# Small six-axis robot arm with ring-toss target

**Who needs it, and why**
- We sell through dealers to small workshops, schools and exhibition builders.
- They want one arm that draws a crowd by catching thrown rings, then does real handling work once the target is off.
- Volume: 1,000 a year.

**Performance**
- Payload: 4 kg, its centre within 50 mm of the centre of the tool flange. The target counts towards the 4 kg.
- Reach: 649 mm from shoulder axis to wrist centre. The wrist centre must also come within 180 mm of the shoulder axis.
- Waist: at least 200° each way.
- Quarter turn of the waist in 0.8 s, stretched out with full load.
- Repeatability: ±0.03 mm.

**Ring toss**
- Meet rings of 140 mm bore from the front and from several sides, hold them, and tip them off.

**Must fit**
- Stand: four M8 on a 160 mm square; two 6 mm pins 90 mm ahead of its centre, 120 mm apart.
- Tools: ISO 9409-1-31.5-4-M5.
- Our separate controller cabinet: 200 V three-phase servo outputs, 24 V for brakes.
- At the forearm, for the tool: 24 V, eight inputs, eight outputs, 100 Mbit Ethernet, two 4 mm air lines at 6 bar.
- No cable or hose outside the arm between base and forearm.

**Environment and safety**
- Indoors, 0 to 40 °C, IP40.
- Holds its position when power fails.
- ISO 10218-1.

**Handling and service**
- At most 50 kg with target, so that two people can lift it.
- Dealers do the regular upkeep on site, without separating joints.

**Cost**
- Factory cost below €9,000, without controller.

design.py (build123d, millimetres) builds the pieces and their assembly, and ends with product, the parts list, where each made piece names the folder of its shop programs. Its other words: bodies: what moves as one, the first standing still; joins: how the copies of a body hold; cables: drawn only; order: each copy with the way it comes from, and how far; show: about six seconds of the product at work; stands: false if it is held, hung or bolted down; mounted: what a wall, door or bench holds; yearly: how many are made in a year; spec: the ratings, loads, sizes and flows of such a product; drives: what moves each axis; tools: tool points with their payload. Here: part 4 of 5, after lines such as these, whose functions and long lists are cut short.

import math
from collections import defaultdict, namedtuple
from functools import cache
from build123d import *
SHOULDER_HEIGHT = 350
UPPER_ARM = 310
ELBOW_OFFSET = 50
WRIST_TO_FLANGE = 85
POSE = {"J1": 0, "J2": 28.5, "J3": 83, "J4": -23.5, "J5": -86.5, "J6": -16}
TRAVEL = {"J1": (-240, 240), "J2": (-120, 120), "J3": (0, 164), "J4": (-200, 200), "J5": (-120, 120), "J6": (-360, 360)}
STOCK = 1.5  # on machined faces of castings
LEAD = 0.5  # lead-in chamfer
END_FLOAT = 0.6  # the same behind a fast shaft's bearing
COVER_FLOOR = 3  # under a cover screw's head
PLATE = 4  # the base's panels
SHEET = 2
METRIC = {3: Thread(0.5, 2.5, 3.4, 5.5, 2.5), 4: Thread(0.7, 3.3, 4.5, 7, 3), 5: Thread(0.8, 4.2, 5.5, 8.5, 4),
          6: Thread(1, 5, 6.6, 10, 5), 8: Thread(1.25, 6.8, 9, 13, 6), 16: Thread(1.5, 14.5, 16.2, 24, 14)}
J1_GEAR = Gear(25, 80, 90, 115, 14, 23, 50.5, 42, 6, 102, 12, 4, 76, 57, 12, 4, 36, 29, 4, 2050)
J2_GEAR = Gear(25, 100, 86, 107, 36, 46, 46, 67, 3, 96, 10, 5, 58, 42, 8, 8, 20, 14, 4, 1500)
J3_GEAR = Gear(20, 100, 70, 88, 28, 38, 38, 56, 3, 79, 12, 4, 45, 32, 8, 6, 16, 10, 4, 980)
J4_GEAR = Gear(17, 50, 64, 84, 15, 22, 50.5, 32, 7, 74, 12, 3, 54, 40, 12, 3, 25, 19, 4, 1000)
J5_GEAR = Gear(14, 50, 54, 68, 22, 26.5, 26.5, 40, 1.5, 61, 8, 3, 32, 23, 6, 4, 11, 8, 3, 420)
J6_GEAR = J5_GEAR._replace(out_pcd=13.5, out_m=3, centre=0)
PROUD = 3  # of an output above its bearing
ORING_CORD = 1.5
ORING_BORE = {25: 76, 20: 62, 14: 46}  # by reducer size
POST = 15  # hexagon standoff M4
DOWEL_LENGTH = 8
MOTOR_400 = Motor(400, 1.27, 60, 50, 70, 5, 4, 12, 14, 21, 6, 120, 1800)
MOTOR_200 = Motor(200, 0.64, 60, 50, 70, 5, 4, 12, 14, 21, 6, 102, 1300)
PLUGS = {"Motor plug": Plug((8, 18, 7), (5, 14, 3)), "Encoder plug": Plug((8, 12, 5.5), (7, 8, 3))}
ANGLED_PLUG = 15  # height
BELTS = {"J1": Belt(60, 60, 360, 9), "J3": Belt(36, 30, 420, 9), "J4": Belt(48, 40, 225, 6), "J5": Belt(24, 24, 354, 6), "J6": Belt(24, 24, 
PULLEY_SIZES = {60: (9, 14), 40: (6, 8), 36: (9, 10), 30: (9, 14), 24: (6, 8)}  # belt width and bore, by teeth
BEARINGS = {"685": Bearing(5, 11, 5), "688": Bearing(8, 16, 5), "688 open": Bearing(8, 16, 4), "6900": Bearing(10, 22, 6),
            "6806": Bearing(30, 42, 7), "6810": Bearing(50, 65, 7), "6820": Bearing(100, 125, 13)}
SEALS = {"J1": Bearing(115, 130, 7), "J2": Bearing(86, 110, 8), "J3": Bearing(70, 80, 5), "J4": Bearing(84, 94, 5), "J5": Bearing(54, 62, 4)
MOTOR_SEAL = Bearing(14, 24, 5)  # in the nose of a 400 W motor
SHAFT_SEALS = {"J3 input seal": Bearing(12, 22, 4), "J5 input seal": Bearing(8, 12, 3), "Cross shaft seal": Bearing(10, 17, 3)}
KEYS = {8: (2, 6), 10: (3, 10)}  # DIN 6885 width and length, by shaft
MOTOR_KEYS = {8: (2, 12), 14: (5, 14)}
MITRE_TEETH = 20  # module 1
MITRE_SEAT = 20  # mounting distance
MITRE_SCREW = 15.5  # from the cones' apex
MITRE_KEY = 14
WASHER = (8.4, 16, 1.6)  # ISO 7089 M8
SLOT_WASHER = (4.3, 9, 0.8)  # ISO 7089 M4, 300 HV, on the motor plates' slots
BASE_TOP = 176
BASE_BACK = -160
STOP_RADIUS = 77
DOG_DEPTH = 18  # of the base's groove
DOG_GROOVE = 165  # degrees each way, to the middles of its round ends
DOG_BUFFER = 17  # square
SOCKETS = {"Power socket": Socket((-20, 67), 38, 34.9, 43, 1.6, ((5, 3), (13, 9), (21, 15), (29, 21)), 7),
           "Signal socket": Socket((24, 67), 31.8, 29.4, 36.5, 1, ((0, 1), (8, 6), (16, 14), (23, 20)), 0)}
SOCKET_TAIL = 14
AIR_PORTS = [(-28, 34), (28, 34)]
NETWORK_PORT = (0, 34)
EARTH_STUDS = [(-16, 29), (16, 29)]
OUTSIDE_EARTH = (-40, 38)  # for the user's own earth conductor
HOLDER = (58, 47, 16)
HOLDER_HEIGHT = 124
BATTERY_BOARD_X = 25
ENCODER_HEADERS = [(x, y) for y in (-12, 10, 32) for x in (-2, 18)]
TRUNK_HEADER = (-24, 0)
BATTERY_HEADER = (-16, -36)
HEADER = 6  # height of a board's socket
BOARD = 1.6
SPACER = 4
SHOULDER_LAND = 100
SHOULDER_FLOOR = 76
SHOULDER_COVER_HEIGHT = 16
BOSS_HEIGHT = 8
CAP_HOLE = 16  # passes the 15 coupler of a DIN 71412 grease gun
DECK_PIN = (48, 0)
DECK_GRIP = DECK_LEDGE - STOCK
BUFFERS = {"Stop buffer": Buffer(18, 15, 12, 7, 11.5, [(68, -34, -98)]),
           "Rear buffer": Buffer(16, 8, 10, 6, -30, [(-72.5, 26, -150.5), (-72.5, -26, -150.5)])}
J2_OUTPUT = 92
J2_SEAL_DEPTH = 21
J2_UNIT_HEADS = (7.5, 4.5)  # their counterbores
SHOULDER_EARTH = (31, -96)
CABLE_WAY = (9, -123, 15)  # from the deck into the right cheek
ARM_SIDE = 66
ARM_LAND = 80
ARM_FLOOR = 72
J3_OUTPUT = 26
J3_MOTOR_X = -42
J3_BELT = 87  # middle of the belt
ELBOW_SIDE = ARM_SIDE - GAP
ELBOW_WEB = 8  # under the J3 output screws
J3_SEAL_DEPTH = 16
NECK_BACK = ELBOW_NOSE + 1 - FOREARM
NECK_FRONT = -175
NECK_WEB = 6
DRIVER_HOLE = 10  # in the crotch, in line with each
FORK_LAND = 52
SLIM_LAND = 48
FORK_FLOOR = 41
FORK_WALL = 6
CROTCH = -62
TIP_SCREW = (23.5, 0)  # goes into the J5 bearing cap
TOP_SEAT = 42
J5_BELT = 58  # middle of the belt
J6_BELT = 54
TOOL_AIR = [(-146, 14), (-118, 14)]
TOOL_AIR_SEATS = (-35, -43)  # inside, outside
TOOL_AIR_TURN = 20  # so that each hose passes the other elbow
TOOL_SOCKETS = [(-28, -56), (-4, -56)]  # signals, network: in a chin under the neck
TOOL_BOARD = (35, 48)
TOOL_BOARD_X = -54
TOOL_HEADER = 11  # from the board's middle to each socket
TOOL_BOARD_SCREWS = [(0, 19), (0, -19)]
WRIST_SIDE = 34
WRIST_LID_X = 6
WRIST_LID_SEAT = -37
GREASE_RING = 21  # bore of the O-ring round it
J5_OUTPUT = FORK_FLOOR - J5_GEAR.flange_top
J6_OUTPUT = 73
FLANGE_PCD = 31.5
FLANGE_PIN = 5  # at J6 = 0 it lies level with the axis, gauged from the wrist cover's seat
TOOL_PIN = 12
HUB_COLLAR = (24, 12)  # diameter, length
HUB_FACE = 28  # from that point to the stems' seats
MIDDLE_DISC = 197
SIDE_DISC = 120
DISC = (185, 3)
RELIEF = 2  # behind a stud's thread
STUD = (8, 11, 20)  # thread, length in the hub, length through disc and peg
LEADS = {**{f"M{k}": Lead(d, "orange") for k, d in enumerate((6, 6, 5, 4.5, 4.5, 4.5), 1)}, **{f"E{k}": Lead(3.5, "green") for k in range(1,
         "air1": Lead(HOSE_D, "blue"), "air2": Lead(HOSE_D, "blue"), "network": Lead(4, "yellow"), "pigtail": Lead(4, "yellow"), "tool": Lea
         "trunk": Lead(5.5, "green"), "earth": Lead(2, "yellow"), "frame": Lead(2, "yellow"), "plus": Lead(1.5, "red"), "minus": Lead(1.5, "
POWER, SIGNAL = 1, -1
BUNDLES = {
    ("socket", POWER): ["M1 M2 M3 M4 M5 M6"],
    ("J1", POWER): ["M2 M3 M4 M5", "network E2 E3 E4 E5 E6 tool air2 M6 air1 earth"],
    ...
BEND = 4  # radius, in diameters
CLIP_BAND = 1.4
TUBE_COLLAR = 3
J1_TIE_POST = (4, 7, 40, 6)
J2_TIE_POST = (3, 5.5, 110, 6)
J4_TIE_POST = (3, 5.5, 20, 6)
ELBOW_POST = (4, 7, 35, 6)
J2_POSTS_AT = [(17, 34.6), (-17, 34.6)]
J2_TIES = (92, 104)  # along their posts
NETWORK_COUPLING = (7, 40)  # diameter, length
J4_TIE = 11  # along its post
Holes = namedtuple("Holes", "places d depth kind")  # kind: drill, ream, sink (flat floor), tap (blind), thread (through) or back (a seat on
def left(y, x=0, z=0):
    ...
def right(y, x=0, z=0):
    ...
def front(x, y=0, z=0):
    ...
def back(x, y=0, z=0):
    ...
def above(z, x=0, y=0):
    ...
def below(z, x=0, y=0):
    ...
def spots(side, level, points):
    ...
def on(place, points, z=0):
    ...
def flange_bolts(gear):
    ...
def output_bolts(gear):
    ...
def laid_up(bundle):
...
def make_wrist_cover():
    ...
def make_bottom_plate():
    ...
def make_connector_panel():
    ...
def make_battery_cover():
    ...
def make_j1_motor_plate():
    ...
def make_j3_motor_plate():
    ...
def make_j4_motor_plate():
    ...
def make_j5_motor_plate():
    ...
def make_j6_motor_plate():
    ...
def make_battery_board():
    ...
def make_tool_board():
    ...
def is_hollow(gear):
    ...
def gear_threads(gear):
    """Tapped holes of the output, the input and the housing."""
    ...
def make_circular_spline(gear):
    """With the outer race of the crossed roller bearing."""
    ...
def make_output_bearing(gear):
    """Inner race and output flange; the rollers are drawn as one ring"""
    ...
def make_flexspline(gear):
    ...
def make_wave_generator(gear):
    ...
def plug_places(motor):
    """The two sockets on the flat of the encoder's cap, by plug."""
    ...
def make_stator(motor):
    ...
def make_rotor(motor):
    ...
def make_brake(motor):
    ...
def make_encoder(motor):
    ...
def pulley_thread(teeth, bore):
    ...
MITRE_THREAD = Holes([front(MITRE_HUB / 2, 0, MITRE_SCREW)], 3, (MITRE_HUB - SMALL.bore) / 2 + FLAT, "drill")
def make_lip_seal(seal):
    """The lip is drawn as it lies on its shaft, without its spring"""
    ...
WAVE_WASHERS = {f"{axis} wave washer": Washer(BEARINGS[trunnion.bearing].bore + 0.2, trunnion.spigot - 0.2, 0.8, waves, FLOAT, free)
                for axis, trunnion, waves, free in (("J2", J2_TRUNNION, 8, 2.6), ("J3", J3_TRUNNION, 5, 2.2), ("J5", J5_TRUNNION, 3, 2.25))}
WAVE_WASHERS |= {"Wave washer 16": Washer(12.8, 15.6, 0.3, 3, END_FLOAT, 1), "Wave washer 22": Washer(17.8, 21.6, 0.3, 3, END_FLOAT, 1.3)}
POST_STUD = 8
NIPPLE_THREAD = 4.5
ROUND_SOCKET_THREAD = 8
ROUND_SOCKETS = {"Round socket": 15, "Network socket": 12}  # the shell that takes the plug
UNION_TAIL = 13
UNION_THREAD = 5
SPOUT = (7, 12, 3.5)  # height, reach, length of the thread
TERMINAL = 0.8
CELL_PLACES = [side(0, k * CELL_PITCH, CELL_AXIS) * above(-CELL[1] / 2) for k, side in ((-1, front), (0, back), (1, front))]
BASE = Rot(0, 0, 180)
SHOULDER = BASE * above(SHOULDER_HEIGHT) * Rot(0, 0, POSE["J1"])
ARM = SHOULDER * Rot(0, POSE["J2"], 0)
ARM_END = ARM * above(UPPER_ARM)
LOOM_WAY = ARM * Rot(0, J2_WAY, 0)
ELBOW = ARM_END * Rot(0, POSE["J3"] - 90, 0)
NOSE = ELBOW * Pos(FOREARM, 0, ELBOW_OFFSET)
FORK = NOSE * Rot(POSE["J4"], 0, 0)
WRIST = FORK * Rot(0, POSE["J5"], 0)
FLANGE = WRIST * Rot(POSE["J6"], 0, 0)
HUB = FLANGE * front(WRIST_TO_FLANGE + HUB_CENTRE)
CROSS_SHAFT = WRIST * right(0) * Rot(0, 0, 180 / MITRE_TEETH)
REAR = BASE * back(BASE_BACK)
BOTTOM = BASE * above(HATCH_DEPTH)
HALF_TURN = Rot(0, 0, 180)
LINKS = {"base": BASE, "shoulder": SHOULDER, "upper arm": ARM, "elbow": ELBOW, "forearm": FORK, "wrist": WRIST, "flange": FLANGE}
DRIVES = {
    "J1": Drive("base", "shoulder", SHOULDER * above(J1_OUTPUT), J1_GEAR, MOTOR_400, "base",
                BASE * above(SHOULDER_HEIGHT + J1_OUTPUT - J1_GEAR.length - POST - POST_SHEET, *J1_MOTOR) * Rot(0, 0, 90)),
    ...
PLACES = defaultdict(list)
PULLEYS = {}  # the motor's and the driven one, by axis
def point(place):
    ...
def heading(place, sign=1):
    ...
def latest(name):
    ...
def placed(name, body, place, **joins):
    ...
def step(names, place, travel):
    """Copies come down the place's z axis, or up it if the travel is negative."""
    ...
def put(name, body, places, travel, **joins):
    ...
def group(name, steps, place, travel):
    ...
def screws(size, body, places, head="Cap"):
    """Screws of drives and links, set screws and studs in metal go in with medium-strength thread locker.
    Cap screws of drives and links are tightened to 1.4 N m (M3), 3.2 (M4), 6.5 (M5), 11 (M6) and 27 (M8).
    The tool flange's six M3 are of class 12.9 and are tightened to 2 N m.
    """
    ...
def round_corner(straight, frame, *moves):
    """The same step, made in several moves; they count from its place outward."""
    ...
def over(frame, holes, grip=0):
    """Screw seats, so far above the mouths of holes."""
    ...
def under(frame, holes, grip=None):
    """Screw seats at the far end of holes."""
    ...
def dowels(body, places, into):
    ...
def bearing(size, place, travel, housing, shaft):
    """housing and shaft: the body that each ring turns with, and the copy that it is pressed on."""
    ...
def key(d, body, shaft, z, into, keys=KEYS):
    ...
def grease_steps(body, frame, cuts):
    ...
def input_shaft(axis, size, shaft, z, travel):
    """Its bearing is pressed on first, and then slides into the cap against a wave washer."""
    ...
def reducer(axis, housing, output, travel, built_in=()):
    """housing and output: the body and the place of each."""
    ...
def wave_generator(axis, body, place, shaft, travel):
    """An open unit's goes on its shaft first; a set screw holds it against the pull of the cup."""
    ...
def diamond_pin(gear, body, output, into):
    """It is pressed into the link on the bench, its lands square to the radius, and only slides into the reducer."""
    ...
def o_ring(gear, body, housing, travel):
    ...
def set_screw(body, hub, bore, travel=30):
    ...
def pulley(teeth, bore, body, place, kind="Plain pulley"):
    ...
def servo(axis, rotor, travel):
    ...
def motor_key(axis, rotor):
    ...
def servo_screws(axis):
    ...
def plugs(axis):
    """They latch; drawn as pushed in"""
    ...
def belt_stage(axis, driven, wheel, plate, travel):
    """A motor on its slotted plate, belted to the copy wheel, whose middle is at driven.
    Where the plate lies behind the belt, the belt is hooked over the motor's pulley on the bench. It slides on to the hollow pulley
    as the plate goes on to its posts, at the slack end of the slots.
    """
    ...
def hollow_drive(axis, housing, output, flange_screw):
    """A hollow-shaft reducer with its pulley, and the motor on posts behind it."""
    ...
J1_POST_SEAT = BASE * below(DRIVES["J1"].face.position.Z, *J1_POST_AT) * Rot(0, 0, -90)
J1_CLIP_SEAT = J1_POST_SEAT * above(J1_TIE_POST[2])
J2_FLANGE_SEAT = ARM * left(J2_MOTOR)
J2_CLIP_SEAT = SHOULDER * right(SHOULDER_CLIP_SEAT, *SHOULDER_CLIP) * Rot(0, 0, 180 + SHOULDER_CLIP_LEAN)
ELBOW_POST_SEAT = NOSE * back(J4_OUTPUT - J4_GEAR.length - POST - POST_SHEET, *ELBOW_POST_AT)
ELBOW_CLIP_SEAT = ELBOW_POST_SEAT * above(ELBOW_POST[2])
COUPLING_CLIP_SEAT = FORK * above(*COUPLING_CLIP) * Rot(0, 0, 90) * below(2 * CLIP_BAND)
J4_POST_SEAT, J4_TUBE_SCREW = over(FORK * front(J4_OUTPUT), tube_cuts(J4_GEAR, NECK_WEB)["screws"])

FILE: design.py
def waist_steps():
    housing, output = BASE * above(SHOULDER_HEIGHT + J1_OUTPUT), SHOULDER * above(J1_OUTPUT)
    return [{"put": [placed("Base", "base", BASE)]},
            *hollow_drive("J1", housing, output, "M4x20"),
            put("J1 tie post", "base", J1_POST_SEAT, 20),
            *group("J1 output plate", [put("J1 output plate", "shoulder", output, 0),
                                       dowels("shoulder", [SHOULDER * above(DECK_SEAT, *DECK_PIN)], "J1 output plate-1"),
                                       diamond_pin(J1_GEAR, "shoulder", output, "J1 output plate-1")], output, 20),
            screws("M4x16", "shoulder", over(output, J1_PLATE_CUTS["output screws"])),
            put("J1 cable tube", "shoulder", output, 90),
            screws("M3x10", "shoulder", over(output, J1_PLATE_CUTS["cable tube screws"], TUBE_COLLAR)),
            put("Stop dog", "stop dog", BASE * above(BASE_TOP - DOG_DEPTH, STOP_RADIUS - 0.15), 30),  # greased
            put("Dog buffer", "base", [BASE * side(BASE_TOP - DOG_DEPTH + DOG_BUFFER / 2) * Rot(0, 0, -DOG_GROOVE) for side in (above, below)], 30, press="Base-1"),
            *group("shoulder", [put("Shoulder", "shoulder", SHOULDER, 0),
                                put("J1 seal", "shoulder", SHOULDER * above(SKIRT), -10, press="Shoulder-1"),
                                *[put(name, "shoulder", [SHOULDER * seat for seat in buffer_seats(buffer)], 20, press="Shoulder-1") for name, buffer in BUFFERS.items()]], SHOULDER, 50),
            put("Washer M8", "shoulder", under(SHOULDER, SHOULDER_CUTS["deck bolts"], DECK_GRIP), 45),
            screws("M8x16", "shoulder", under(SHOULDER, SHOULDER_CUTS["deck bolts"], DECK_GRIP + WASHER[2]))]


def shoulder_steps():
    housing, output, face = ARM * left(J2_OUTPUT), SHOULDER * left(J2_OUTPUT), J2_FLANGE_SEAT
    return [*group("upper arm", [put("Upper arm", "upper arm", ARM, 0),
                                 bearing("6820", ARM * right(ARM_SIDE - BEARINGS["6820"].width), 20, ("upper arm", "Upper arm-1"), ("shoulder", None))], ARM, 200),
            put("J2 wave washer", "shoulder", SHOULDER * right(ARM_SIDE), 40),
            put("J2 trunnion", "shoulder", SHOULDER * right(0), 50),
            screws("M5x12", "shoulder", over(SHOULDER * right(0), J2_TRUNNION_CUTS["screws"])),
            *group("J2 drive", [put("J2 motor flange", "upper arm", face, 0),
                                servo("J2", face, -25),  # its face is bedded in liquid gasket
                                servo_screws("J2"),
                                motor_key("J2", face),
                                *wave_generator("J2", "J2 rotor", housing, face, 25),
                                put("Screw plug", "upper arm", over(face, J2_FLANGE_CUTS["plug"], -1), 6),
                                o_ring(J2_GEAR, "upper arm", housing, 30),
                                reducer("J2", ("upper arm", housing), ("shoulder", output), 25),
                                screws("M4x16", "upper arm", over(face, J2_FLANGE_CUTS["unit screw heads"], -J2_UNIT_HEADS[1]))], housing, 200),
            screws("M5x35", "upper arm", on(housing, flange_bolts(J2_GEAR), -J2_GEAR.flange_top)),
            put("J2 seal", "shoulder", SHOULDER * left(SHOULDER_LAND - J2_SEAL_DEPTH), 25, press="Shoulder-1"),
            *group("J2 output plate", [put("J2 output plate", "shoulder", output, 0), diamond_pin(J2_GEAR, "shoulder", output, "J2 output plate-1")], output, 20),
            screws("M8x20", "shoulder", over(output, J2_PLATE_CUTS["output screws"])),  # the plate is bedded on the output and the cheek in liquid gasket
            screws("M6x20", "shoulder", over(output, J2_PLATE_CUTS["cheek screws"])),
            put("Grease nipple", "shoulder", over(output, J2_PLATE_CUTS["grease nipple"]), 15),
            put("J2 liner", "shoulder", SHOULDER * right(0), 50),
            screws("M3x8", "shoulder", over(SHOULDER * right(0), J2_LINER_CUTS["screws"]), "Button"),
            plugs("J2")]


def elbow_steps():
    housing, output = ARM_END * right(-J3_OUTPUT), ELBOW * right(-J3_OUTPUT)
    shaft, cap, driven, spinning = ARM_END * left(J3_OUTPUT), ARM_END * left(J3_SEAT), ARM_END * left(J3_BELT), ("J3 input", "J3 input shaft-1")
    return [*group("elbow", [put("Elbow", "elbow", ELBOW, 0),
                             diamond_pin(J3_GEAR, "elbow", output, "Elbow-1"),
                             put("J3 seal", "elbow", ELBOW * right(J3_SEAL_DEPTH - ELBOW_SIDE), -25, press="Elbow-1"),
                             bearing("6810", ELBOW * right(ELBOW_SIDE - BEARINGS["6810"].width), 10, ("elbow", "Elbow-1"), ("upper arm", None))], ARM, 150),
            screws("M8x20", "upper arm", over(ARM, ARM_CUTS["J3 stop screw"])),
            put("J3 wave washer", "upper arm", ARM_END * right(ELBOW_SIDE), 20),
            put("J3 trunnion", "upper arm", ARM_END * right(0), 30),
            screws("M4x10", "upper arm", over(ARM_END * right(0), J3_TRUNNION_CUTS["screws"])),
            *group("J3 reducer", [put("J3 bearing cap", "upper arm", cap, 0),
                                  *input_shaft("J3", "6900", shaft, J3_JOURNAL, 35),
                                  put("J3 input seal", "upper arm", cap * below(J3_GEAR.pilot_h + SHAFT_SEALS["J3 input seal"].width), 50, press="J3 bearing cap-1"),
                                  key(J3_GEAR.bore, "J3 input", shaft, sum(hub_span(J3_GEAR)) / 2, spinning[1]),
                                  *wave_generator("J3", "J3 input", housing * HALF_TURN, shaft, 45),
                                  o_ring(J3_GEAR, "upper arm", housing, 45),
                                  reducer("J3", ("upper arm", housing), ("elbow", output), 45),
                                  screws("M4x20", "upper arm", on(housing, flange_bolts(J3_GEAR), -J3_GEAR.flange_top)),
                                  bearing("688", shaft, -10, ("elbow", None), spinning)], cap, 70),
            screws("M4x10", "upper arm", over(cap, J3_CAP_CUTS["arm screws"])),
            screws("M6x16", "elbow", on(output, output_bolts(J3_GEAR), ELBOW_WEB)),  # the web is bedded in liquid gasket
            key(J3_GEAR.bore, "J3 input", shaft, J3_PULLEY_KEY, spinning[1]),
            *pulley(BELTS["J3"].driven, J3_GEAR.bore, "J3 input", driven),
            *grease_steps("upper arm", cap, J3_CAP_CUTS),
            *belt_stage("J3", driven, latest("Plain pulley 36 teeth"), ARM * left(ARM_FLOOR, *J3_MOTOR), 120)]


INNER_ELBOWS = [FORK * above(TOOL_AIR_SEATS[0], *at) * Rot(0, 0, turn) for at, turn in zip(TOOL_AIR, (0, TOOL_AIR_TURN))]
OUTER_ELBOWS = [FORK * below(TOOL_AIR_SEATS[1], *at) * Rot(0, 0, 180 - turn) for at, turn in zip(TOOL_AIR, (TOOL_AIR_TURN, 0))]


def forearm_steps():
    housing, output = NOSE * front(J4_OUTPUT), FORK * front(J4_OUTPUT)
    centring, clocking = over(FORK, NECK_CUTS["fork dowels"])  # a round pin places the fork and a diamond pin keeps it from turning
    return [*hollow_drive("J4", housing, output, "M3x14"),
            put("Elbow clip post", "elbow", ELBOW_POST_SEAT, 110),
            *group("neck", [put("Forearm neck", "forearm", FORK, 0),
                            diamond_pin(J4_GEAR, "forearm", output, "Forearm neck-1"),
                            put("J4 seal", "forearm", FORK * front(NECK_BACK), -10, press="Forearm neck-1"),
                            dowels("forearm", [centring], "Forearm neck-1"),
                            put("Diamond pin 4x8", "forearm", clocking * below(0), -DOWEL_LENGTH, press="Forearm neck-1"),
                            *[put(name, "forearm", seat, 15) for name, seat in zip(ROUND_SOCKETS, over(FORK, NECK_CUTS["tool socket threads"]))]], output, 40),
            screws("M3x12", "forearm", on(output, output_bolts(J4_GEAR), NECK_WEB)),
            put("J4 cable tube", "forearm", output, 120),
            screws("M3x8", "forearm", J4_TUBE_SCREW),
            put("J4 tie post", "forearm", J4_POST_SEAT, 20),
            *group("fork", [put("Forearm fork", "forearm", FORK, 0),
                            put("Air elbow", "forearm", INNER_ELBOWS, 90),
                            put("Air elbow", "forearm", OUTER_ELBOWS, 10)], output, 20),
            screws("M5x16", "forearm", under(FORK, FORK_CUTS["neck screws"], FORK_WALL)) | {"travel": CROTCH - NECK_FRONT + 20},  # in through the crotch, on the driver's tip
            put("Hole plug", "forearm", over(FORK, FORK_CUTS["driver holes"]), 10, snap="Forearm fork-1")]


def wrist_steps():
    housing, output = FORK * right(-J5_OUTPUT), WRIST * right(-J5_OUTPUT)
    shaft, cap, driven, spinning = FORK * left(J5_OUTPUT), FORK * left(J5_SEAT), FORK * left(J5_BELT), ("J5 input", "J5 input shaft-1")
    return [*group("wrist", [put("Wrist housing", "wrist", WRIST, 0),
                             diamond_pin(J5_GEAR, "wrist", output, "Wrist housing-1"),
                             put("Set screw M3x4", "wrist", over(WRIST, WRIST_CUTS["spare threads"]), 6),
                             put("J5 seal", "wrist", WRIST * right(-WRIST_SIDE), -10, press="Wrist housing-1"),
                             bearing("6806", WRIST * right(WRIST_SIDE - BEARINGS["6806"].width), 10, ("wrist", "Wrist housing-1"), ("forearm", None))], FORK * front(0), 90),
            *group("J5 reducer", [put("J5 bearing cap", "forearm", cap, 0),
                                  *input_shaft("J5", "688 open", shaft, J5_JOURNAL, 25),
                                  put("J5 input seal", "forearm", cap * below(J5_CAP_NOSE), -15, press="J5 bearing cap-1"),  # over a sleeve that covers the keyseat
                                  key(SMALL.bore, "J5 input", shaft, sum(hub_span(J5_GEAR)) / 2, spinning[1]),
                                  *wave_generator("J5", "J5 input", housing * HALF_TURN, shaft, 30),
                                  o_ring(J5_GEAR, "forearm", housing, 30),
                                  reducer("J5", ("forearm", housing), ("wrist", output), 30),
                                  bearing("685", shaft, -10, ("wrist", None), spinning)], cap, 45),
            screws("M3x14", "forearm", under(cap, J5_CAP_CUTS["reducer screws"])),
            screws("M4x10", "wrist", over(WRIST, WRIST_CUTS["J5 screw heads"], -J5_GEAR.out_m)),
            key(SMALL.bore, "J5 input", shaft, J5_BELT - J5_OUTPUT, spinning[1]),
            *pulley(BELTS["J5"].driven, SMALL.bore, "J5 input", driven),
            *grease_steps("forearm", cap, J5_CAP_CUTS),
            *board_steps("Tool board", "forearm", TOOL_BOARD_SEAT, TOOL_BOARD_SCREWS, "M3x12"),
            *belt_stage("J5", driven, latest("Plain pulley 24 teeth"), DRIVES["J5"].face, 120)]


def mitre_cartridge(housing, body, shaft, spinning, place, turned_place, outer):
    """One bearing is pressed into the housing and one on to the shaft, each by its tight ring. They slide together, and the mitre gear shuts them in."""
    return [put(housing, body, place, 0),
            bearing("688", place * above(MITRE_SEAT), -10, (body, f"{housing}-1"), (spinning, None)),
            put("Wave washer 16", body, place * above(outer - SMALL.width - END_FLOAT), 10),
            *group(f"{shaft} with its bearing", [put(shaft, spinning, turned_place, 0),
                                                 bearing("688", place * above(outer - SMALL.width), -45, (body, None), (spinning, f"{shaft}-1"))], turned_place, 45),
            key(SMALL.bore, spinning, turned_place, MITRE_KEY, f"{shaft}-1"),
            put("Mitre gear", spinning, turned_place, -15),
            set_screw(spinning, turned_place * above(MITRE_SCREW), SMALL.bore)]


def flange_steps():
    housing, output, shaft, driven = WRIST * front(J6_OUTPUT), FLANGE * front(J6_OUTPUT), WRIST * front(0), CROSS_SHAFT * above(J6_BELT)
    return [put("J5 wave washer", "forearm", FORK * right(WRIST_SIDE), 20),
            *group("cross shaft", [*mitre_cartridge("J5 trunnion", "forearm", "Cross shaft", "cross shaft", FORK * right(0), CROSS_SHAFT, CROSS_BEARING),
                                   put("Cross shaft seal", "forearm", FORK * right(CROSS_SEAL_SEAT) * below(CROSS_SEAL.width), -15, press="J5 trunnion-1")], CROSS_SHAFT, 50),
            screws("M3x10", "forearm", over(FORK * right(0), J5_TRUNNION_CUTS["screws"])),
            *group("J6 reducer", [*mitre_cartridge("J6 cartridge", "wrist", "J6 input shaft", "J6 input", shaft, shaft, J6_BEARING),
                                  key(SMALL.bore, "J6 input", shaft, J6_OUTPUT - sum(hub_span(J6_GEAR)) / 2, "J6 input shaft-1"),
                                  *wave_generator("J6", "J6 input", housing, shaft, 20),
                                  o_ring(J6_GEAR, "wrist", housing, 20),
                                  reducer("J6", ("wrist", housing), ("flange", output), 20,
                                          [placed("J6 seal", "wrist", housing * below(-PROUD), press="J6 circular spline-1")])], housing, 45),
            screws("M3x16", "wrist", on(housing, flange_bolts(J6_GEAR), -J6_GEAR.flange_top)),  # the cartridge is bedded on the wrist's nose in liquid gasket
            *group("tool flange", [put("Tool flange", "flange", output, 0), diamond_pin(J6_GEAR, "flange", output, "Tool flange-1")], output, 15),
            screws("M3x10", "flange", under(output, FLANGE_CUTS["output screws"])),  # class 12.9, at 2 N m
            *grease_steps("wrist", WRIST, WRIST_CUTS),
            key(SMALL.bore, "cross shaft", CROSS_SHAFT, J6_BELT, "Cross shaft-1"),
            *pulley(BELTS["J6"].driven, SMALL.bore, "cross shaft", driven),
            *belt_stage("J6", driven, latest("Plain pulley 24 teeth"), FORK * right(FORK_FLOOR, J6_MOTOR), 110)]


TOOL_BOARD_SEAT = FORK * left(FORK_FLOOR + STOCK, TOOL_BOARD_X)
BATTERY_BOARD_SEAT = BOTTOM * Pos(BATTERY_BOARD_X, 0)
HOLDER_SEAT = REAR * below(0, 0, HOLDER_HEIGHT)
SHOULDER_EARTH_SEAT = SHOULDER * right(SHOULDER_FLOOR, *SHOULDER_EARTH) * HALF_TURN
EARTH_SEATS = [REAR * seat * HALF_TURN for seat in spots(below, 0, EARTH_STUDS)]


def board_steps(name, body, seat, holes, screw):
    return [put("Spacer", body, on(seat, holes), 15), put(name, body, seat * above(SPACER), 15), screws(screw, body, on(seat, holes, SPACER + BOARD))]


def clip_steps(sizes, body, seats, screw):
    clips = [placed(f"Cable clip {size}", body, seat) for size, seat in zip(sizes, seats)]
    return [step(clips, seats[0], 20), screws(screw, body, [seat * above(2 * CLIP_BAND) for seat in seats])]


def in_clip(seat, size):
    """The middle of a clip's loop; what it holds runs along y."""
    reach, middle = clip_loop(size)
    return seat * Pos(reach, 0, middle)


COUPLING = in_clip(COUPLING_CLIP_SEAT, NETWORK_COUPLING[0])
ARM_CLIP_SEATS = {side: seat * turn for side, seat, turn in zip((SIGNAL, POWER), over(ARM, ARM_CUTS["clip screws"]), (Location(), HALF_TURN))}

def wiring_steps():
    panel = REAR * above(PLATE)
    elbow_clip, elbow_screw = clip_steps([clip_size("elbow", POWER)], "elbow", [ELBOW_CLIP_SEAT], "M4x8")
    return [put("Earth terminal", "shoulder", SHOULDER_EARTH_SEAT, 30),
            screws("M4x5", "shoulder", SHOULDER_EARTH_SEAT * above(TERMINAL)),
            *clip_steps([clip_size("J1", POWER)], "base", [J1_CLIP_SEAT], "M4x8"),
            put("J2 tie post", "upper arm", [seat * Rot(0, 0, 90) for seat in over(J2_FLANGE_SEAT, J2_FLANGE_CUTS["tie posts"])], 140),
            {"put": [placed("J2 cable tie", "upper arm", LOOM_WAY * right(along - J2_MOTOR), tie="J2 tie post-1") for along in J2_TIES], "in_place": "tied"},
            *clip_steps([clip_size("J2", POWER)], "shoulder", [J2_CLIP_SEAT], "M4x10"),
            *clip_steps([clip_size("J3", side) for side in ARM_CLIP_SEATS], "upper arm", list(ARM_CLIP_SEATS.values()), "M4x10"),
            round_corner(elbow_clip, ELBOW, (-3, 0, 0), (0, 14, 0), (-80, 0, 0)), elbow_screw,
            {"put": [placed("J4 cable tie", "forearm", J4_POST_SEAT * above(J4_TIE), tie="J4 tie post-1")], "in_place": "tied"},
            *group("network coupling", [put(f"Cable clip {NETWORK_COUPLING[0]}", "forearm", COUPLING_CLIP_SEAT, 0),
                                        put("Network coupling", "forearm", COUPLING * left(0), 30, clamp=f"Cable clip {NETWORK_COUPLING[0]}-1")], FORK, 20),
            screws("M4x8", "forearm", over(FORK, FORK_CUTS["clip screw"], 2 * CLIP_BAND), "Button"),
            *group("connector panel", [put("Connector panel", "base", REAR, 0),
                                       *[put(name, "base", panel * Pos(socket.at), 20) for name, socket in SOCKETS.items()],
                                       screws("M3x6", "base", on(panel, SOCKET_SCREWS, SHEET), "Button"),
                                       put("Air union", "base", on(panel, AIR_PORTS), 20),
                                       put("Network socket", "base", on(panel, [NETWORK_PORT]), 20),
                                       *[put("Earth washer", "base", on(panel, [OUTSIDE_EARTH], k * SLOT_WASHER[2]), 5) for k in range(2)],
                                       screws("M4x6", "base", on(panel, [OUTSIDE_EARTH], 2 * SLOT_WASHER[2]), "Bright"),
                                       put("Earth terminal", "base", EARTH_SEATS, 15),
                                       screws("M4x5", "base", [seat * above(TERMINAL) for seat in EARTH_SEATS])], REAR, 20),
            screws("M4x10", "base", over(BASE, BASE_CUTS["panel screws"], PLATE), "Button"),
            *group("battery cover", [put("Battery cover", "base", REAR, 0),
                                     put("Battery holder", "base", HOLDER_SEAT, 10),
                                     screws("M3x6", "base", on(HOLDER_SEAT, HOLDER_EARS, SHEET), "Button"),
                                     step([placed("Backup cell", "base", HOLDER_SEAT * place, snap="Battery holder-1") for place in CELL_PLACES], HOLDER_SEAT, 20)], REAR, 25),
            screws("M4x10", "base", over(BASE, BASE_CUTS["battery cover screws"], PLATE), "Button"),
            *group("bottom plate", [put("Bottom plate", "base", BOTTOM * above(-PLATE), 0),
                                    *board_steps("Battery board", "base", BATTERY_BOARD_SEAT, BATTERY_BOARD_SCREWS, "M3x10")], BOTTOM, -30),
            screws("M4x10", "base", over(BASE, BASE_CUTS["bottom plate screws"], PLATE), "Button")]


def cover_steps():
    steps = []
    for name, side, turn, land in (("Left", left, HALF_TURN, FORK_LAND), ("Right", right, Location(), SLIM_LAND)):
        lid, holes = SHOULDER * side(SHOULDER_LAND) * turn, f"{name.lower()} cover screws"
        steps += [put("Shoulder cover", "shoulder", lid, 25),
                  screws("M4x10", "shoulder", over(SHOULDER, SHOULDER_CUTS[holes], COVER_FLOOR), "Bright"),
                  put("Grease cap", "shoulder", lid * above(SHOULDER_COVER_HEIGHT + BOSS_HEIGHT), 10, snap=latest("Shoulder cover")),
                  put(f"{name} arm cover", "upper arm", ARM * side(ARM_LAND), 25),
                  screws("M4x10", "upper arm", over(ARM, ARM_CUTS[holes], COVER_FLOOR)),
                  screws("M4x6", "upper arm", over(ARM, ARM_CUTS[f"{name.lower()} lug screw"])),
                  put(f"{name} forearm cover", "forearm", FORK * side(land), 25),
                  screws("M3x8", "forearm", over(FORK, FORK_CUTS[holes], COVER_FLOOR))]
    return [*steps,
            screws("M3x6", "forearm", FORK * left(FORK_LAND + COVER_FLOOR, *TIP_SCREW)),
            step([placed("Elbow cover", "elbow", ELBOW)], ELBOW * back(0), 90),
            screws("M4x10", "elbow", [seat for row in ("top", "low") for seat in over(ELBOW, ELBOW_CUTS[f"hood {row} screws"], COVER_FLOOR)]),
            put("Forearm top cover", "forearm", FORK * above(TOP_SEAT), 15),
            screws("M3x8", "forearm", over(FORK, FORK_CUTS["top cover screws"], COVER_FLOOR)),
            put(f"O-ring {GREASE_RING}", "wrist", over(WRIST, WRIST_CUTS["O-ring seat"], -0.4 * ORING_CORD), 10),
            put("Wrist cover", "wrist", WRIST * below(WRIST_LID_SEAT, WRIST_LID_X), 10),
            screws("M3x6", "wrist", over(WRIST, WRIST_CUTS["cover screws"], SHEET), "Button")]


def target_steps():
    """The studs that go into the pegs have a nylon locking patch."""
    foot = FLANGE * front(WRIST_TO_FLANGE)
    steps = [*group("target foot", [put("Target foot", "flange", foot, 0),
                                    put("Diamond pin 5x12", "flange", foot * above(0, FLANGE_PCD / 2), -TOOL_PIN, press="Target foot-1")], foot, 15),
             screws("M5x16", "flange", under(foot, TARGET_FOOT_CUTS["screws"])),
             put("Target hub", "flange", HUB, 20, glue="Target foot-1"),  # retaining compound takes up the spigot's play; the cross pin carries the torque
             put("Dowel 5x24", "flange", over(HUB, HUB_CUTS["cross pin"], -HUB_COLLAR[0] - LEAD), HUB_COLLAR[0] + 1, press="Target hub-1")]
    for colour, lean in zip(("Red", "Blue", "Yellow", "Green"), (Location(), *SIDE_PEGS)):
        stem, reach = ("Middle stem", MIDDLE_DISC) if colour == "Red" else ("Side stem", SIDE_DISC)
        steps += [put(stem, "flange", HUB * lean, 15), put(f"{colour} disc", "flange", HUB * lean * above(reach), 20), put("Peg", "flange", HUB * lean * above(reach + DISC[1]), 20)]
    return steps


ORDER = [*waist_steps(), *shoulder_steps(), *elbow_steps(), *forearm_steps(), *wrist_steps(), *flange_steps(), *wiring_steps(), *cover_steps(), *target_steps()]

# ================================================================ harness
# J1 winds up a spiral of slack in the base, and J4 a loop under the elbow's cover; the bundles twist in the bore of J3.
# At J2 the loom runs from the shoulder's clip through the axis to the arm's ties. It is never taut, and bows to a radius of 22 at each end of the range.
# The loom is made up and tested on the bench, and threaded from the base. The four plugs of J5 and J6 pass the J4 tube first, one behind the other,
# then the network lead's slim coupling, the tool lead's loose crimped contacts, and last the bare hoses; none needs over 14.4 of its 15.5. The tool's sockets come with leads of their own.


def via(body, *points, frame=None):
    return [(body, ((frame or LINKS[body]) * Pos(*at)).position) for at in points]


def on_panel(depth, x, z):
    """A point behind the connector panel's face."""
    return BASE_BACK - PLATE + depth, -x, z


def bundle_corners(side):
    """The middle line of the power or the signal bundle, leg by leg."""
    _, y, z = (BASE.inverse() * in_clip(J1_CLIP_SEAT, clip_size("J1", POWER))).position
    cheek, arm, elbow = in_clip(J2_CLIP_SEAT, clip_size("J2", POWER)), in_clip(ARM_CLIP_SEATS[side], clip_size("J3", side)), in_clip(ELBOW_CLIP_SEAT, clip_size("elbow", POWER))
    hung, laid, apart = (SHOULDER.inverse() * cheek).position.Y, (ARM.inverse() * arm).position.Y, side * clip_size("J3", SIGNAL) / 2
    return {
        "socket": via("base", on_panel(SOCKET_TAIL, *SOCKETS["Power socket"].at), (-124, 42, 66), (-66, 44, 68)),
        "J1": via("base", (-28, y, z), (36, y, z), (68, 8, z), (50, -42, z), (2, -61, 71), (-38, -38, 78), (-38, 0, 84), (0, 0, 97)) + via("shoulder", (1.5, 0, -124)),
        "J2": via("shoulder", (CABLE_WAY[0], hung, CABLE_WAY[1])) + via("shoulder", (0, 18, 0), (0, -12, 0), frame=cheek) + via("upper arm", (-7, -103, -4), frame=LOOM_WAY),
        "trunnion": via("upper arm", *[(0, y, J2_POSTS_AT[0][1]) for y in (-106, -28)], frame=LOOM_WAY),
        "J3": via("upper arm", (apart, -30, 78), frame=LOOM_WAY) + via("upper arm", (J3_MOTOR_X + apart, -45, 130), (J3_MOTOR_X + apart, laid, 172))
        + via("upper arm", (0, 18 * side, 0), (0, -16 * side, 0), frame=arm) + via("upper arm", (apart, -86, 280), (apart, -86, UPPER_ARM)),
        "elbow": via("elbow", (0, -31, 0), (0, 19, 0), frame=elbow),
        "J4": via("elbow", (-16, -21, 68), (-60, -12, 55), (-36, 22, 52), (-6, 0, ELBOW_OFFSET)) + via("forearm", (-188, 0, 0)),
    }


def through_trunnion(lead):
    """Over the J2 motor's back and along its side; the upper row bends outside the lower."""
    x, z = laid_flat()[lead]
    return via("upper arm", (x, -108 - (z - J2_POSTS_AT[0][1]) / 2, z), (x, -28, z), frame=LOOM_WAY)


def strand(lead):
    """Corners of one lead, through every leg in which it has a seat."""
    corners = []
    for wanted, side in BUNDLES:
        if seat := laid_up((wanted, side))[0].get(lead):
            middle = [(leg, *corner) for leg, corners_of_leg in bundle_corners(side).items() for corner in corners_of_leg]
            ways = [(b[2] - a[2]).normalized() for a, b in zip(middle, middle[1:])]
            off = Plane((0, 0, 0), (0, 0, -1), ways[0]).from_local_coords(seat)
            for (leg, body, at), a, b in zip(middle, [ways[0], *ways], [*ways, ways[-1]]):
                lean = off.dot(b) / (1 + a.dot(b))
                if leg == wanted:
                    corners.append((body, at + off - a * lean))
                off -= (a + b) * lean
            if wanted == "J2":
                corners += through_trunnion(lead)
    return corners


def cable(d, colour, corners):
    """Straight from corner to corner, with each corner rounded."""
    ways = [(b[1] - a[1]).normalized() for a, b in zip(corners, corners[1:])]
    wanted = [0, *[max(d, BEND * d * math.tan(math.radians(a.get_angle(b)) / 2)) for a, b in zip(ways, ways[1:])], 0]
    shares = [min(1, ((b[1] - a[1]).length - 0.5) / (u + v)) for a, b, u, v in zip(corners, corners[1:], wanted, wanted[1:])]
    through = [(*corners[0], ways[0])]
    for k, ((body, at), a, b) in enumerate(zip(corners[1:], ways, ways[1:])):
        reach = wanted[k + 1] * min(shares[k:k + 2])
        through += [(body, at - a * reach, a), (body, at + b * reach, b)]
    through.append((*corners[-1], ways[-1]))
    return {"d": d, "finish": f"{colour} rubber", "through": [[body, [round(v, 2) for v in at], [round(v, 3) for v in way]] for body, at, way in through]}


def to_plug(lead, rise=0, along=0):
    """Where a motor's or an encoder's lead ends, counted from the top of its plug, and the corner that stands over it."""
    drive, name = DRIVES[f"J{lead[1]}"], "Motor plug" if lead[0] == "M" else "Encoder plug"
    _, length, height = PLUGS[name].body
    points = [(0, length / 2 + out, ANGLED_PLUG - 3.5) if lead[1] == "2" else (0, along, height + out) for out in ((rise, 0) if rise else (0,))]
    return via(drive.carrier, *points, frame=drive.face * plug_places(drive.motor)[name])


def from_header(x, y, rise):
    return via("base", (x, y, HEADER), (x, y, HEADER + rise), frame=BATTERY_BOARD_SEAT * above(SPACER + BOARD))


def loose_ends():
    """Each lead's corners before it joins the bundles, and after it leaves them."""
    holder, terminal = BASE_BACK + HOLDER[2], (0, 10.5, 1.8)
    unions = [on_panel(UNION_TAIL, *at) for at in AIR_PORTS]
    power, signal = (Vector(on_panel(SOCKET_TAIL, *socket.at)) for socket in SOCKETS.values())
    spouts = [via("forearm", *[(-SPOUT[1] - out, 0, SPOUT[0]) for out in (12, 0)], frame=seat) for seat in INNER_ELBOWS]
    studs = [via("base", terminal, frame=seat) for seat in EARTH_SEATS]
    board = [via("forearm", *[(TOOL_BOARD_X - TOOL_BOARD[0] / 2 - out, FORK_FLOOR + STOCK + SPACER + BOARD + 2.5, way * TOOL_HEADER) for out in (8, 0)]) for way in (1, -1)]
    outlets = [via("forearm", *[(NECK_FRONT - ROUND_SOCKET_THREAD - out, *at) for out in (24, 0)]) for at in TOOL_SOCKETS]
    coupling = [via("forearm", *[(0, way * (NETWORK_COUPLING[1] / 2 + out), 0) for out in (15, 0)], frame=COUPLING) for way in (-1, 1)]
    encoders = [from_header(*header, 24) + via("base", (-38, 24, 44 + 4 * k)) for k, header in enumerate(ENCODER_HEADERS)]
    return {
        "M1": ([], via("base", (-24, 42, 62)) + to_plug("M1", 34)),
        "M2": ([], via("upper arm", (-14, -2, 50), (-46, 2, 36), frame=LOOM_WAY) + to_plug("M2", 44)),
        "M3": ([], to_plug("M3", 25)),
        "M4": ([], to_plug("M4", 34)),
        "M5": ([], via("forearm", (-172, 0, 27), (-135, 0, 27), (-135, -26, 27)) + to_plug("M5", along=7)),
        "M6": ([], via("forearm", (-172, 5, 27), (-103, -1, 29), (-103, 24, 27)) + to_plug("M6")),
        "E1": (from_header(*ENCODER_HEADERS[0], 24), via("base", (-6, -7, 40)) + to_plug("E1", 30)),
        "E2": (encoders[1], via("upper arm", (-15, -12, 52), (-50, -10, 36), frame=LOOM_WAY) + to_plug("E2", 36)),
        "E3": (encoders[2], to_plug("E3", 25)),
        "E4": (encoders[3], to_plug("E4", 30)),
        "E5": (encoders[4], via("forearm", (-172, -6, 26), (-148, -8, 26), (-148, -30, 28)) + to_plug("E5", along=4)),
        "E6": (encoders[5], via("forearm", (-172, -10, 27), (-90, -6, 29), (-90, 20, 28)) + to_plug("E6")),
        "air1": (via("base", unions[0], (-140, 28, 34), (-124, 38, 34), (-70, 38, 38)), via("forearm", (-182, 8, -16)) + spouts[0]),
        "air2": (via("base", unions[1], (-140, -28, 34), (-124, -38, 34), (-48, -40, 36), (-47, 28, 56)), via("forearm", (-176, 4, -28)) + spouts[1]),
        "network": (via("base", on_panel(ROUND_SOCKET_THREAD, *NETWORK_PORT), (-138, 0, 34), (-132, 44, 28), (-70, 44, 32)), via("forearm", (-176, -3, 22)) + coupling[0]),
        "pigtail": (coupling[1][::-1], via("forearm", (-83, 27, 36), (-148, 24, 35), (-176, 13, 19), (-196, 24, 2), (-207, 8, -26)) + outlets[1]),
        "tool": (via("base", signal + (0, 0, 5), (-124, -40, 70), (-52, -38, 56), (-54, 28, 64)),
                 via("forearm", (-172, 11, 26), (-110, 16, 26), (-103, 51, 28)) + board[0]),
        "outlet": (board[1][::-1], via("forearm", (-102, 51, -26), (-100, -4, -29), (-176, -6, -28), (-207, -16, -22)) + outlets[0]),
        "trunk": (via("base", signal - (0, 0, 5), (-124, -44, 59), (-16, -44, 50)), from_header(*TRUNK_HEADER, 34)[::-1]),
        "frame": (via("base", power - (0, 0, 10), (-138, 16, 57), (-140, 16, 41)), studs[0]),
        "earth": (studs[1] + via("base", (-142, -16, 44), (-124, -36, 44), (-44, -36, 46), (-47, 30, 64)),
                  via("shoulder", (16, -80, -131), (31, -81, -129)) + via("shoulder", terminal, frame=SHOULDER_EARTH_SEAT)),
        **{lead: (via("base", (holder, -27, z), (-134, -27, z), (-124, -48, z), (-60, -52, z - 62)), from_header(BATTERY_HEADER[0] + pin, BATTERY_HEADER[1], 22)[::-1])
           for lead, z, pin in (("plus", 104, -1), ("minus", 107, 1))},
    }


def harness():
    return [cable(*LEADS[lead], start + strand(lead) + end) for lead, (start, end) in loose_ends().items()]


# ================================================================ parts list
GREY = "#c8cecd"
MADE = {
    ("aluminium A356", f"{GREY} paint"): ["Base", "Shoulder", "Upper arm", "Elbow", "Forearm neck", "Forearm fork", "Wrist housing"],
    ("PC-ABS V0", f"{GREY} plastic"): ["Shoulder cover", "Left arm cover", "Right arm cover", "Elbow cover", "Left forearm cover", "Right forearm cover", "Forearm top cover"],
    ("steel DC01", f"{GREY} paint"): ["Wrist cover"],
    ("mild steel S235", f"{GREY} paint"): ["Battery cover"],
    ("mild steel S235", "zinc steel"): ["Bottom plate", "Connector panel", "J3 motor plate", "J5 motor plate", "J6 motor plate"],
    ("steel C45", "blackened steel"): ["J1 output plate", "J2 output plate", "J2 trunnion", "J3 trunnion", "J5 trunnion", "J3 input shaft", "J5 input shaft", "J6 input shaft", "Cross shaft", "Stop dog"],
    ("steel C45", "nickel"): ["Tool flange"],
    ("aluminium 6061-T6", "aluminium"): ["J1 motor plate", "J4 motor plate", "J2 motor flange", "J3 bearing cap", "J5 bearing cap", "J6 cartridge", "Target hub"],
    ("aluminium 6061-T6", "dark grey anodised"): ["J1 hollow pulley", "J4 hollow pulley"],
    ("aluminium 7075-T6", "aluminium"): ["Target foot", "Middle stem", "Side stem"],
    ("acetal (POM)", "white plastic"): ["J1 cable tube", "J2 liner", "J4 cable tube", "Peg"],
    ("TPU", "black rubber"): ["Dog buffer"],  # 60 Shore D
    ("FR4", "green plastic"): ["Battery board", "Tool board"],
}
DISC_COLOURS = {"Red": "#c22c40", "Blue": "#4668be", "Yellow": "#d8b818", "Green": "#5c9a2c"}


def tapped(holes):
    return [{"male": False, "d": holes.d, "pitch": METRIC[holes.d].pitch, "from": point(place), "to": point(place * above(-holes.depth))} for place in holes.places]


def threaded(m, z0, z1):
    return [{"male": True, "d": m, "pitch": METRIC[m].pitch, "from": [0, 0, z0], "to": [0, 0, z1]}]


def bought(name, material, finish, grams, threads=None):
    return {"bought": name, "material": material, "finish": finish, "grams": round(grams, 1)} | ({"threads": threads} if threads else {})


def parts_list():
    pieces = {name: {"folder": name.lower().replace(" ", "_"), "material": material, "finish": finish} for (material, finish), names in MADE.items() for name in names}
    pieces |= {f"{name} disc": {"folder": "disc", "material": "acrylic", "finish": f"{colour} plastic"} for name, colour in DISC_COLOURS.items()}
    pieces["Target hub"]["threads"] = [thread for holes in HUB_CUTS.values() if holes.kind == "tap" for thread in tapped(holes)]
    pieces["Peg"]["threads"] = tapped(PEG_CUTS["thread"])
    for name, reach in (("Middle stem", MIDDLE_DISC), ("Side stem", SIDE_DISC)):
        pieces[name]["threads"] = threaded(STUD[0], HUB_FACE - RELIEF, HUB_FACE - STUD[1]) + threaded(STUD[0], reach + RELIEF, reach + STUD[2])

    for axis, (*_, gear, motor, _, _) in DRIVES.items():
        kind = "hollow shaft, sealed and greased for life" if is_hollow(gear) else "high torque" if axis == "J2" else "high-torque gear set in a housing built to order"
        kind += ", with an oil seal at the output" * (gear == J6_GEAR)
        unit, threads = f"strain wave reducer with crossed roller bearing, size {gear.size}, {gear.ratio} to 1, {kind}", gear_threads(gear)
        for part, share, holes in (("circular spline", 0.69, "housing"), ("output bearing", 0.16, "output"), ("flexspline", 0.025, None), ("wave generator", 0.125, "input")):
            pieces[f"{axis} {part}"] = bought(unit, "alloy steel 42CrMo4", "steel", share * gear.grams, holes in threads and tapped(threads[holes]))
        if gear == J6_GEAR:
            pieces["J6 seal"] = bought(unit, "rubber NBR", "black rubber", 2)
        unit = f"AC servo motor 200 V {motor.watts} W, {motor.torque} N m, with 24 V brake, absolute encoder and earthed frame" + ", oil seal" * (motor == MOTOR_400)
        for part, share, material, finish in (("Stator", 0.55, "steel", "black paint"), ("Rotor", 0.2, "steel C45", "steel"), ("Brake", 0.19, "steel", "dark grey paint"), ("Encoder", 0.06, "PBT-GF30", "black plastic")):
            pieces[f"{part} {motor.watts} W"] = bought(unit, material, finish, share * motor.grams)
        if motor == MOTOR_400:
            pieces["Oil seal 400 W"] = bought(unit, "rubber FKM", "black rubber", 3)
    for axis, belt in BELTS.items():
        pieces[f"{axis} belt"] = bought(f"timing belt HTD 3M, {belt.width} wide, {belt.length} long", "rubber CR", "black rubber", belt.length * belt.width / 400)
    for teeth, (width, bore) in PULLEY_SIZES.items():
        for name, kind in ((f"Pulley {teeth} teeth", "flanged"), (f"Plain pulley {teeth} teeth", "plain")):
            if name in PLACES:
                pieces[name] = bought(f"{kind} timing pulley HTD 3M, {teeth} teeth, {width} mm belt, bore {bore} with keyway, no hub", "aluminium 6061-T6", "aluminium",
                                      teeth ** 2 * width / 450, tapped(pulley_thread(teeth, bore)))
    brass, stainless = ("brass C360", "nickel"), ("stainless steel 303", "steel")
    for name, (m, flats, length, stud), metal in (("Standoff", (4, 7, POST, POST_STUD), brass), ("J1 tie post", J1_TIE_POST, brass), ("J4 tie post", J4_TIE_POST, brass),
                                                  ("J2 tie post", J2_TIE_POST, stainless), ("Elbow clip post", ELBOW_POST, stainless)):
        pieces[name] = bought(f"hexagon standoff M{m} x {length} + {stud}, male-female", *metal, flats ** 2 * length / 136,
                              threaded(m, 0, -stud) + tapped(Holes([above(length)], m, stud, "tap")))
    for size, (bore, outside, width) in BEARINGS.items():
        thin = bought(f"thin section ball bearing {size}-2RS C3, {bore} x {outside} x {width}", "bearing steel 100Cr6", "steel", (outside ** 2 - bore ** 2) * width / 470)
        for ring, grams in (("outer", 2.1), ("inner", 1)):
            small = bought(f"ball bearing {size}, {bore} x {outside} x {width}", "bearing steel 100Cr6", "steel", grams) if "open" in size else {"bought": f"BEARING {size}"}
            pieces[f"Bearing {size} {ring} ring"] = thin if bore > 25 else small
    for axis, (bore, outside, width) in SEALS.items():
        pieces[f"{axis} seal"] = bought(f"slim rotary shaft seal {bore} x {outside} x {width}, NBR", "rubber NBR", "black rubber", (outside ** 2 - bore ** 2) * width / 700)
    for name, (bore, outside, width) in SHAFT_SEALS.items():
        pieces[name] = bought(f"rotary shaft seal {bore} x {outside} x {width}, NBR", "rubber NBR", "black rubber", (outside ** 2 - bore ** 2) * width / 700)
    for name, (inside, outside, strip, waves, _, free) in WAVE_WASHERS.items():
        pieces[name] = bought(f"wave spring washer {outside:g} x {inside:g} x {strip}, {waves} waves, free height {free}", "spring steel", "steel",
                              (outside ** 2 - inside ** 2) * strip / 160) | {"flexible": True}
    for name in PLACES:
        head, _, size = name.partition(" screw ")
        if size:
            pieces[name] = {"bought": f"{dict(Button='ISO7380', Set='ISO4026').get(head, 'ISO4762')} {size}", "finish": "zinc steel" if head == "Bright" else "blackened steel"}
    pieces |= {name: bought(f"heat-stabilised nylon P-clip, {name.split()[-1]} inside", "PA6", "black plastic", int(name[-2:]) / 8) for name in PLACES if name.startswith("Cable clip")}
    pieces |= {f"O-ring {bore}": {"bought": f"ORING {bore}x{ORING_CORD}"} for bore in (*ORING_BORE.values(), GREASE_RING)}
    pieces |= {f"Dowel {size}": {"bought": f"ISO2338 {size}"} for size in ("4x8", "5x24")}
    pieces |= {f"Diamond pin {d}x{length}": bought(f"diamond locating pin {d} x {length}, hardened and ground, shank s6", "bearing steel 100Cr6", "steel", d * d * length / 200)
               for d, length in ((3, DOWEL_LENGTH), (4, DOWEL_LENGTH), (FLANGE_PIN, TOOL_PIN))}
    pieces |= {f"Key {w}x{length}": bought(f"parallel key DIN6885 A {w} x {w} x {length}", "steel C45", "steel", w * w * length / 135) for w, length in (*KEYS.values(), *MOTOR_KEYS.values())}
    return pieces | {
        "Mitre gear": bought(f"mitre gear module 1, {MITRE_TEETH} teeth, hardened, bore 8 with keyway", "steel C45", "blackened steel", 15, tapped(MITRE_THREAD)),
        "Motor plug": bought("keyed servo power plug, three phases, leading earth and brake pair, 250 V 10 A", "PBT-GF30", "orange plastic", 2),
        "Encoder plug": bought("keyed encoder plug 7-way with screen contact, 30 V 1 A", "PBT-GF30", "black plastic", 1),
        "Angled motor plug": bought("keyed servo power plug with side outlet, three phases, leading earth and brake pair, 250 V 10 A", "PBT-GF30", "orange plastic", 3),
        "Angled encoder plug": bought("keyed encoder plug 7-way with side outlet and screen contact, 30 V 1 A", "PBT-GF30", "black plastic", 2),
        "Network coupling": bought("screened miniature push-pull cable coupling 4-way, 7 across, for 100 Mbit Ethernet, 60 V 1 A", "brass C360", "nickel", 7),
        "Washer M4": {"bought": "ISO7089 M4", "finish": "blackened steel"},
        "Earth washer": {"bought": "ISO7089 M4", "finish": "zinc steel"},
        "Washer M8": {"bought": "ISO7089 M8", "finish": "blackened steel"},
        "Hole plug": bought(f"push-in cap for a {DRIVER_HOLE} hole", "LDPE", f"{GREY} plastic", 0.3),
        "Screw plug": {"bought": "ISO4026 M4x4"},  # with thread sealant
        "J2 cable tie": bought("heat-stabilised nylon harness tie, 2.5 wide, pulled tight and cut off", "PA6", "black plastic", 0.4),
        "J4 cable tie": bought("nylon harness tie, 2.5 wide, pulled tight and cut off", "PA6", "black plastic", 0.3),
        "Spacer": bought("spacer sleeve 3.2 x 6 x 4", "PA6", "white plastic", 0.1),
        "Grease nipple": bought("grease nipple DIN 71412 A M6", "steel", "zinc steel", 3, threaded(6, 0, -NIPPLE_THREAD)),
        "Grease cap": bought(f"push-in cap for a {CAP_HOLE} hole", "LDPE", "#c9b04a plastic", 0.7),
        "Stop buffer": bought("push-in polyurethane buffer 18 x 15, 92 Shore A", "TPU", "black rubber", 5.5),
        "Rear buffer": bought("push-in polyurethane buffer 16 x 8, 92 Shore A", "TPU", "black rubber", 2.5),
        "Power socket": bought("circular panel socket, shell 24, 48 crimp contacts of size 16, seven of them leading earths, 500 V 13 A", "zinc", "nickel", 90),
        "Signal socket": bought("screened circular panel socket 20-41, 41 crimp contacts of size 20, 600 V 7.5 A", "zinc", "nickel", 58),
        "Round socket": bought("M16 panel socket 19-way with potted lead, 60 V 1 A", "brass C360", "nickel", 16, threaded(16, 0, -ROUND_SOCKET_THREAD)),
        "Network socket": bought("M12 D-coded Ethernet socket with potted lead, M16 panel thread, 60 V 4 A", "brass C360", "nickel", 14, threaded(16, 0, -ROUND_SOCKET_THREAD)),
        "Air union": bought("bulkhead union M8 for 4 hose, push-in and cap nut, 10 bar", "brass C360", "nickel", 12, threaded(8, 0, -UNION_THREAD)),
        "Air elbow": bought("miniature swivel hose elbow M5 for 4 hose, with gasket and cap nut, 10 bar", "brass C360", "nickel", 5, threaded(5, 0, -SPOUT[2])),
        "Earth terminal": bought("ring terminal M4, 1.5 mm2", "copper", "tin", 0.8),
        "Battery holder": bought("battery holder 3 x AA, in series, 4.5 V, with leads", "PP", "black plastic", 18),
        "Backup cell": {"bought": "CELL AA"},
    }


def hinge(name, parent, child, place, **more):
    return {"name": name, "type": "hinge", "on": parent, "moves": child, "at": point(place), "axis": heading(place), **more}


def gearing():
    """The six axes, the shafts that follow each, and what couples them."""
    joints, couples = [], []
    for axis, drive in DRIVES.items():
        joints.append(hinge(axis, drive.parent, drive.child, drive.axis, range=[end - POSE[axis] for end in TRAVEL[axis]]))
        joints.append(hinge(f"{axis} rotor", drive.carrier, f"{axis} rotor", drive.face))
        # J2's motor rides on the moving link and turns the wave generator itself.
        shaft, ratio = (f"{axis} input", -drive.gear.ratio) if axis in BELTS else (f"{axis} rotor", drive.gear.ratio)
        couples.append({"follows": shaft, "drive": axis, "ratio": ratio, "between": [f"{axis} wave generator-1", f"{axis} flexspline-1"], "unit": True})
        if axis in BELTS:
            joints.append(hinge(shaft, drive.parent, shaft, drive.axis))
            if axis == "J6":
                joints.append(hinge("cross shaft", "wrist", "cross shaft", CROSS_SHAFT))  # its bearings sit in the forearm's trunnion, on the same axis
                couples.append({"follows": "cross shaft", "drive": shaft, "ratio": -1, "between": ["Mitre gear-1", "Mitre gear-2"]})
                shaft = "cross shaft"
            couples.append({"follows": f"{axis} rotor", "drive": shaft, "between": PULLEYS[axis], "belt": f"{axis} belt-1"})
    joints.append(hinge("stop dog", "base", "stop dog", BASE * above(BASE_TOP), range=[round(way * DOG_TRAVEL, 1) for way in (-1, 1)]))
    return {"joints": joints, "couples": couples, "followers": [{"joint": "stop dog", "between": ["Stop dog-1", "Shoulder-1"], "pushed": True}]}


def copies(name, piece):
    return [place * piece for place in PLACES[name]]


if __name__ == "__main__":
    assembly = Compound(children=[
        *copies("Base", make_base()),  # Base
        *copies("Shoulder", make_shoulder()),  # Shoulder
        *copies("Upper arm", make_upper_arm()),  # Upper arm
        *copies("Elbow", make_elbow()),  # Elbow
        *copies("Forearm neck", make_forearm_neck()),  # Forearm neck
        *copies("Forearm fork", make_forearm_fork()),  # Forearm fork

        *copies("Wrist housing", make_wrist_housing()),  # Wrist housing
        *copies("Shoulder cover", make_shoulder_cover()),  # Shoulder cover
        *copies("Left arm cover", make_left_arm_cover()),  # Left arm cover
        *copies("Right arm cover", make_right_arm_cover()),  # Right arm cover
        *copies("Elbow cover", make_elbow_cover()),  # Elbow cover
        *copies("Left forearm cover", make_left_forearm_cover()),  # Left forearm cover
        *copies("Right forearm cover", make_right_forearm_cover()),  # Right forearm cover
        *copies("Forearm top cover", make_forearm_top_cover()),  # Forearm top cover
        *copies("Wrist cover", make_wrist_cover()),  # Wrist cover
        *copies("Bottom plate", make_bottom_plate()),  # Bottom plate
        *copies("Connector panel", make_connector_panel()),  # Connector panel
        *copies("Battery cover", make_battery_cover()),  # Battery cover
        *copies("J1 output plate", make_j1_output_plate()),  # J1 output plate
        *copies("J2 output plate", make_j2_output_plate()),  # J2 output plate
        *copies("J2 motor flange", make_j2_motor_flange()),  # J2 motor flange
        *copies("J3 bearing cap", make_j3_bearing_cap()),  # J3 bearing cap
        *copies("J5 bearing cap", make_j5_bearing_cap()),  # J5 bearing cap
        *copies("J6 cartridge", make_j6_cartridge()),  # J6 cartridge
        *copies("J2 trunnion", make_j2_trunnion()),  # J2 trunnion
        *copies("J3 trunnion", make_j3_trunnion()),  # J3 trunnion
        *copies("J5 trunnion", make_j5_trunnion()),  # J5 trunnion
        *copies("J3 input shaft", make_j3_input_shaft()),  # J3 input shaft
        *copies("J5 input shaft", make_j5_input_shaft()),  # J5 input shaft
        *copies("J6 input shaft", make_j6_input_shaft()),  # J6 input shaft
        *copies("Cross shaft", make_cross_shaft()),  # Cross shaft
        *copies("J1 hollow pulley", make_j1_hollow_pulley()),  # J1 hollow pulley
        *copies("J4 hollow pulley", make_j4_hollow_pulley()),  # J4 hollow pulley
        *copies("J1 cable tube", make_j1_cable_tube()),  # J1 cable tube
        *copies("J4 cable tube", make_j4_cable_tube()),  # J4 cable tube
        *copies("J2 liner", make_j2_liner()),  # J2 liner
        *copies("Stop dog", make_stop_dog()),  # Stop dog
        *copies("Dog buffer", make_dog_buffer()),  # Dog buffer
        *copies("J1 motor plate", make_j1_motor_plate()),  # J1 motor plate
        *copies("J3 motor plate", make_j3_motor_plate()),  # J3 motor plate
        *copies("J4 motor plate", make_j4_motor_plate()),  # J4 motor plate
        *copies("J5 motor plate", make_j5_motor_plate()),  # J5 motor plate
        *copies("J6 motor plate", make_j6_motor_plate()),  # J6 motor plate
        *copies("Tool flange", make_tool_flange()),  # Tool flange
        *copies("Battery board", make_battery_board()),  # Battery board
        *copies("Tool board", make_tool_board()),  # Tool board
        *copies("Target foot", make_target_foot()),  # Target foot
        *copies("Target hub", make_target_hub()),  # Target hub
        *copies("Middle stem", make_middle_stem()),  # Middle stem
        *copies("Side stem", make_side_stem()),  # Side stem
        *copies("Peg", make_peg()),  # Peg
        *copies("Red disc", make_disc()),  # Red disc
        *copies("Blue disc", make_disc()),  # Blue disc
        *copies("Yellow disc", make_disc()),  # Yellow disc
        *copies("Green disc", make_disc()),  # Green disc
        *copies("J1 circular spline", make_circular_spline(J1_GEAR)),  # J1 circular spline
        *copies("J1 output bearing", make_output_bearing(J1_GEAR)),  # J1 output bearing
        *copies("J1 flexspline", make_flexspline(J1_GEAR)),  # J1 flexspline
        *copies("J1 wave generator", make_wave_generator(J1_GEAR)),  # J1 wave generator
        *copies("J2 circular spline", make_circular_spline(J2_GEAR)),  # J2 circular spline
        *copies("J2 output bearing", make_output_bearing(J2_GEAR)),  # J2 output bearing
        *copies("J2 flexspline", make_flexspline(J2_GEAR)),  # J2 flexspline
        *copies("J2 wave generator", make_wave_generator(J2_GEAR)),  # J2 wave generator
        *copies("J3 circular spline", make_circular_spline(J3_GEAR)),  # J3 circular spline
        *copies("J3 output bearing", make_output_bearing(J3_GEAR)),  # J3 output bearing
        *copies("J3 flexspline", make_flexspline(J3_GEAR)),  # J3 flexspline
        *copies("J3 wave generator", make_wave_generator(J3_GEAR)),  # J3 wave generator
        *copies("J4 circular spline", make_circular_spline(J4_GEAR)),  # J4 circular spline
        *copies("J4 output bearing", make_output_bearing(J4_GEAR)),  # J4 output bearing
        *copies("J4 flexspline", make_flexspline(J4_GEAR)),  # J4 flexspline
        *copies("J4 wave generator", make_wave_generator(J4_GEAR)),  # J4 wave generator
        *copies("J5 circular spline", make_circular_spline(J5_GEAR)),  # J5 circular spline
        *copies("J5 output bearing", make_output_bearing(J5_GEAR)),  # J5 output bearing
        *copies("J5 flexspline", make_flexspline(J5_GEAR)),  # J5 flexspline
        *copies("J5 wave generator", make_wave_generator(J5_GEAR)),  # J5 wave generator
        *copies("J6 circular spline", make_circular_spline(J6_GEAR)),  # J6 circular spline
        *copies("J6 output bearing", make_output_bearing(J6_GEAR)),  # J6 output bearing
        *copies("J6 flexspline", make_flexspline(J6_GEAR)),  # J6 flexspline
        *copies("J6 wave generator", make_wave_generator(J6_GEAR)),  # J6 wave generator
        *copies("Stator 400 W", make_stator(MOTOR_400)),  # Stator 400 W
        *copies("Rotor 400 W", make_rotor(MOTOR_400)),  # Rotor 400 W
        *copies("Brake 400 W", make_brake(MOTOR_400)),  # Brake 400 W
        *copies("Encoder 400 W", make_encoder(MOTOR_400)),  # Encoder 400 W
        *copies("Oil seal 400 W", make_lip_seal(MOTOR_SEAL)),  # Oil seal 400 W
        *copies("Stator 200 W", make_stator(MOTOR_200)),  # Stator 200 W
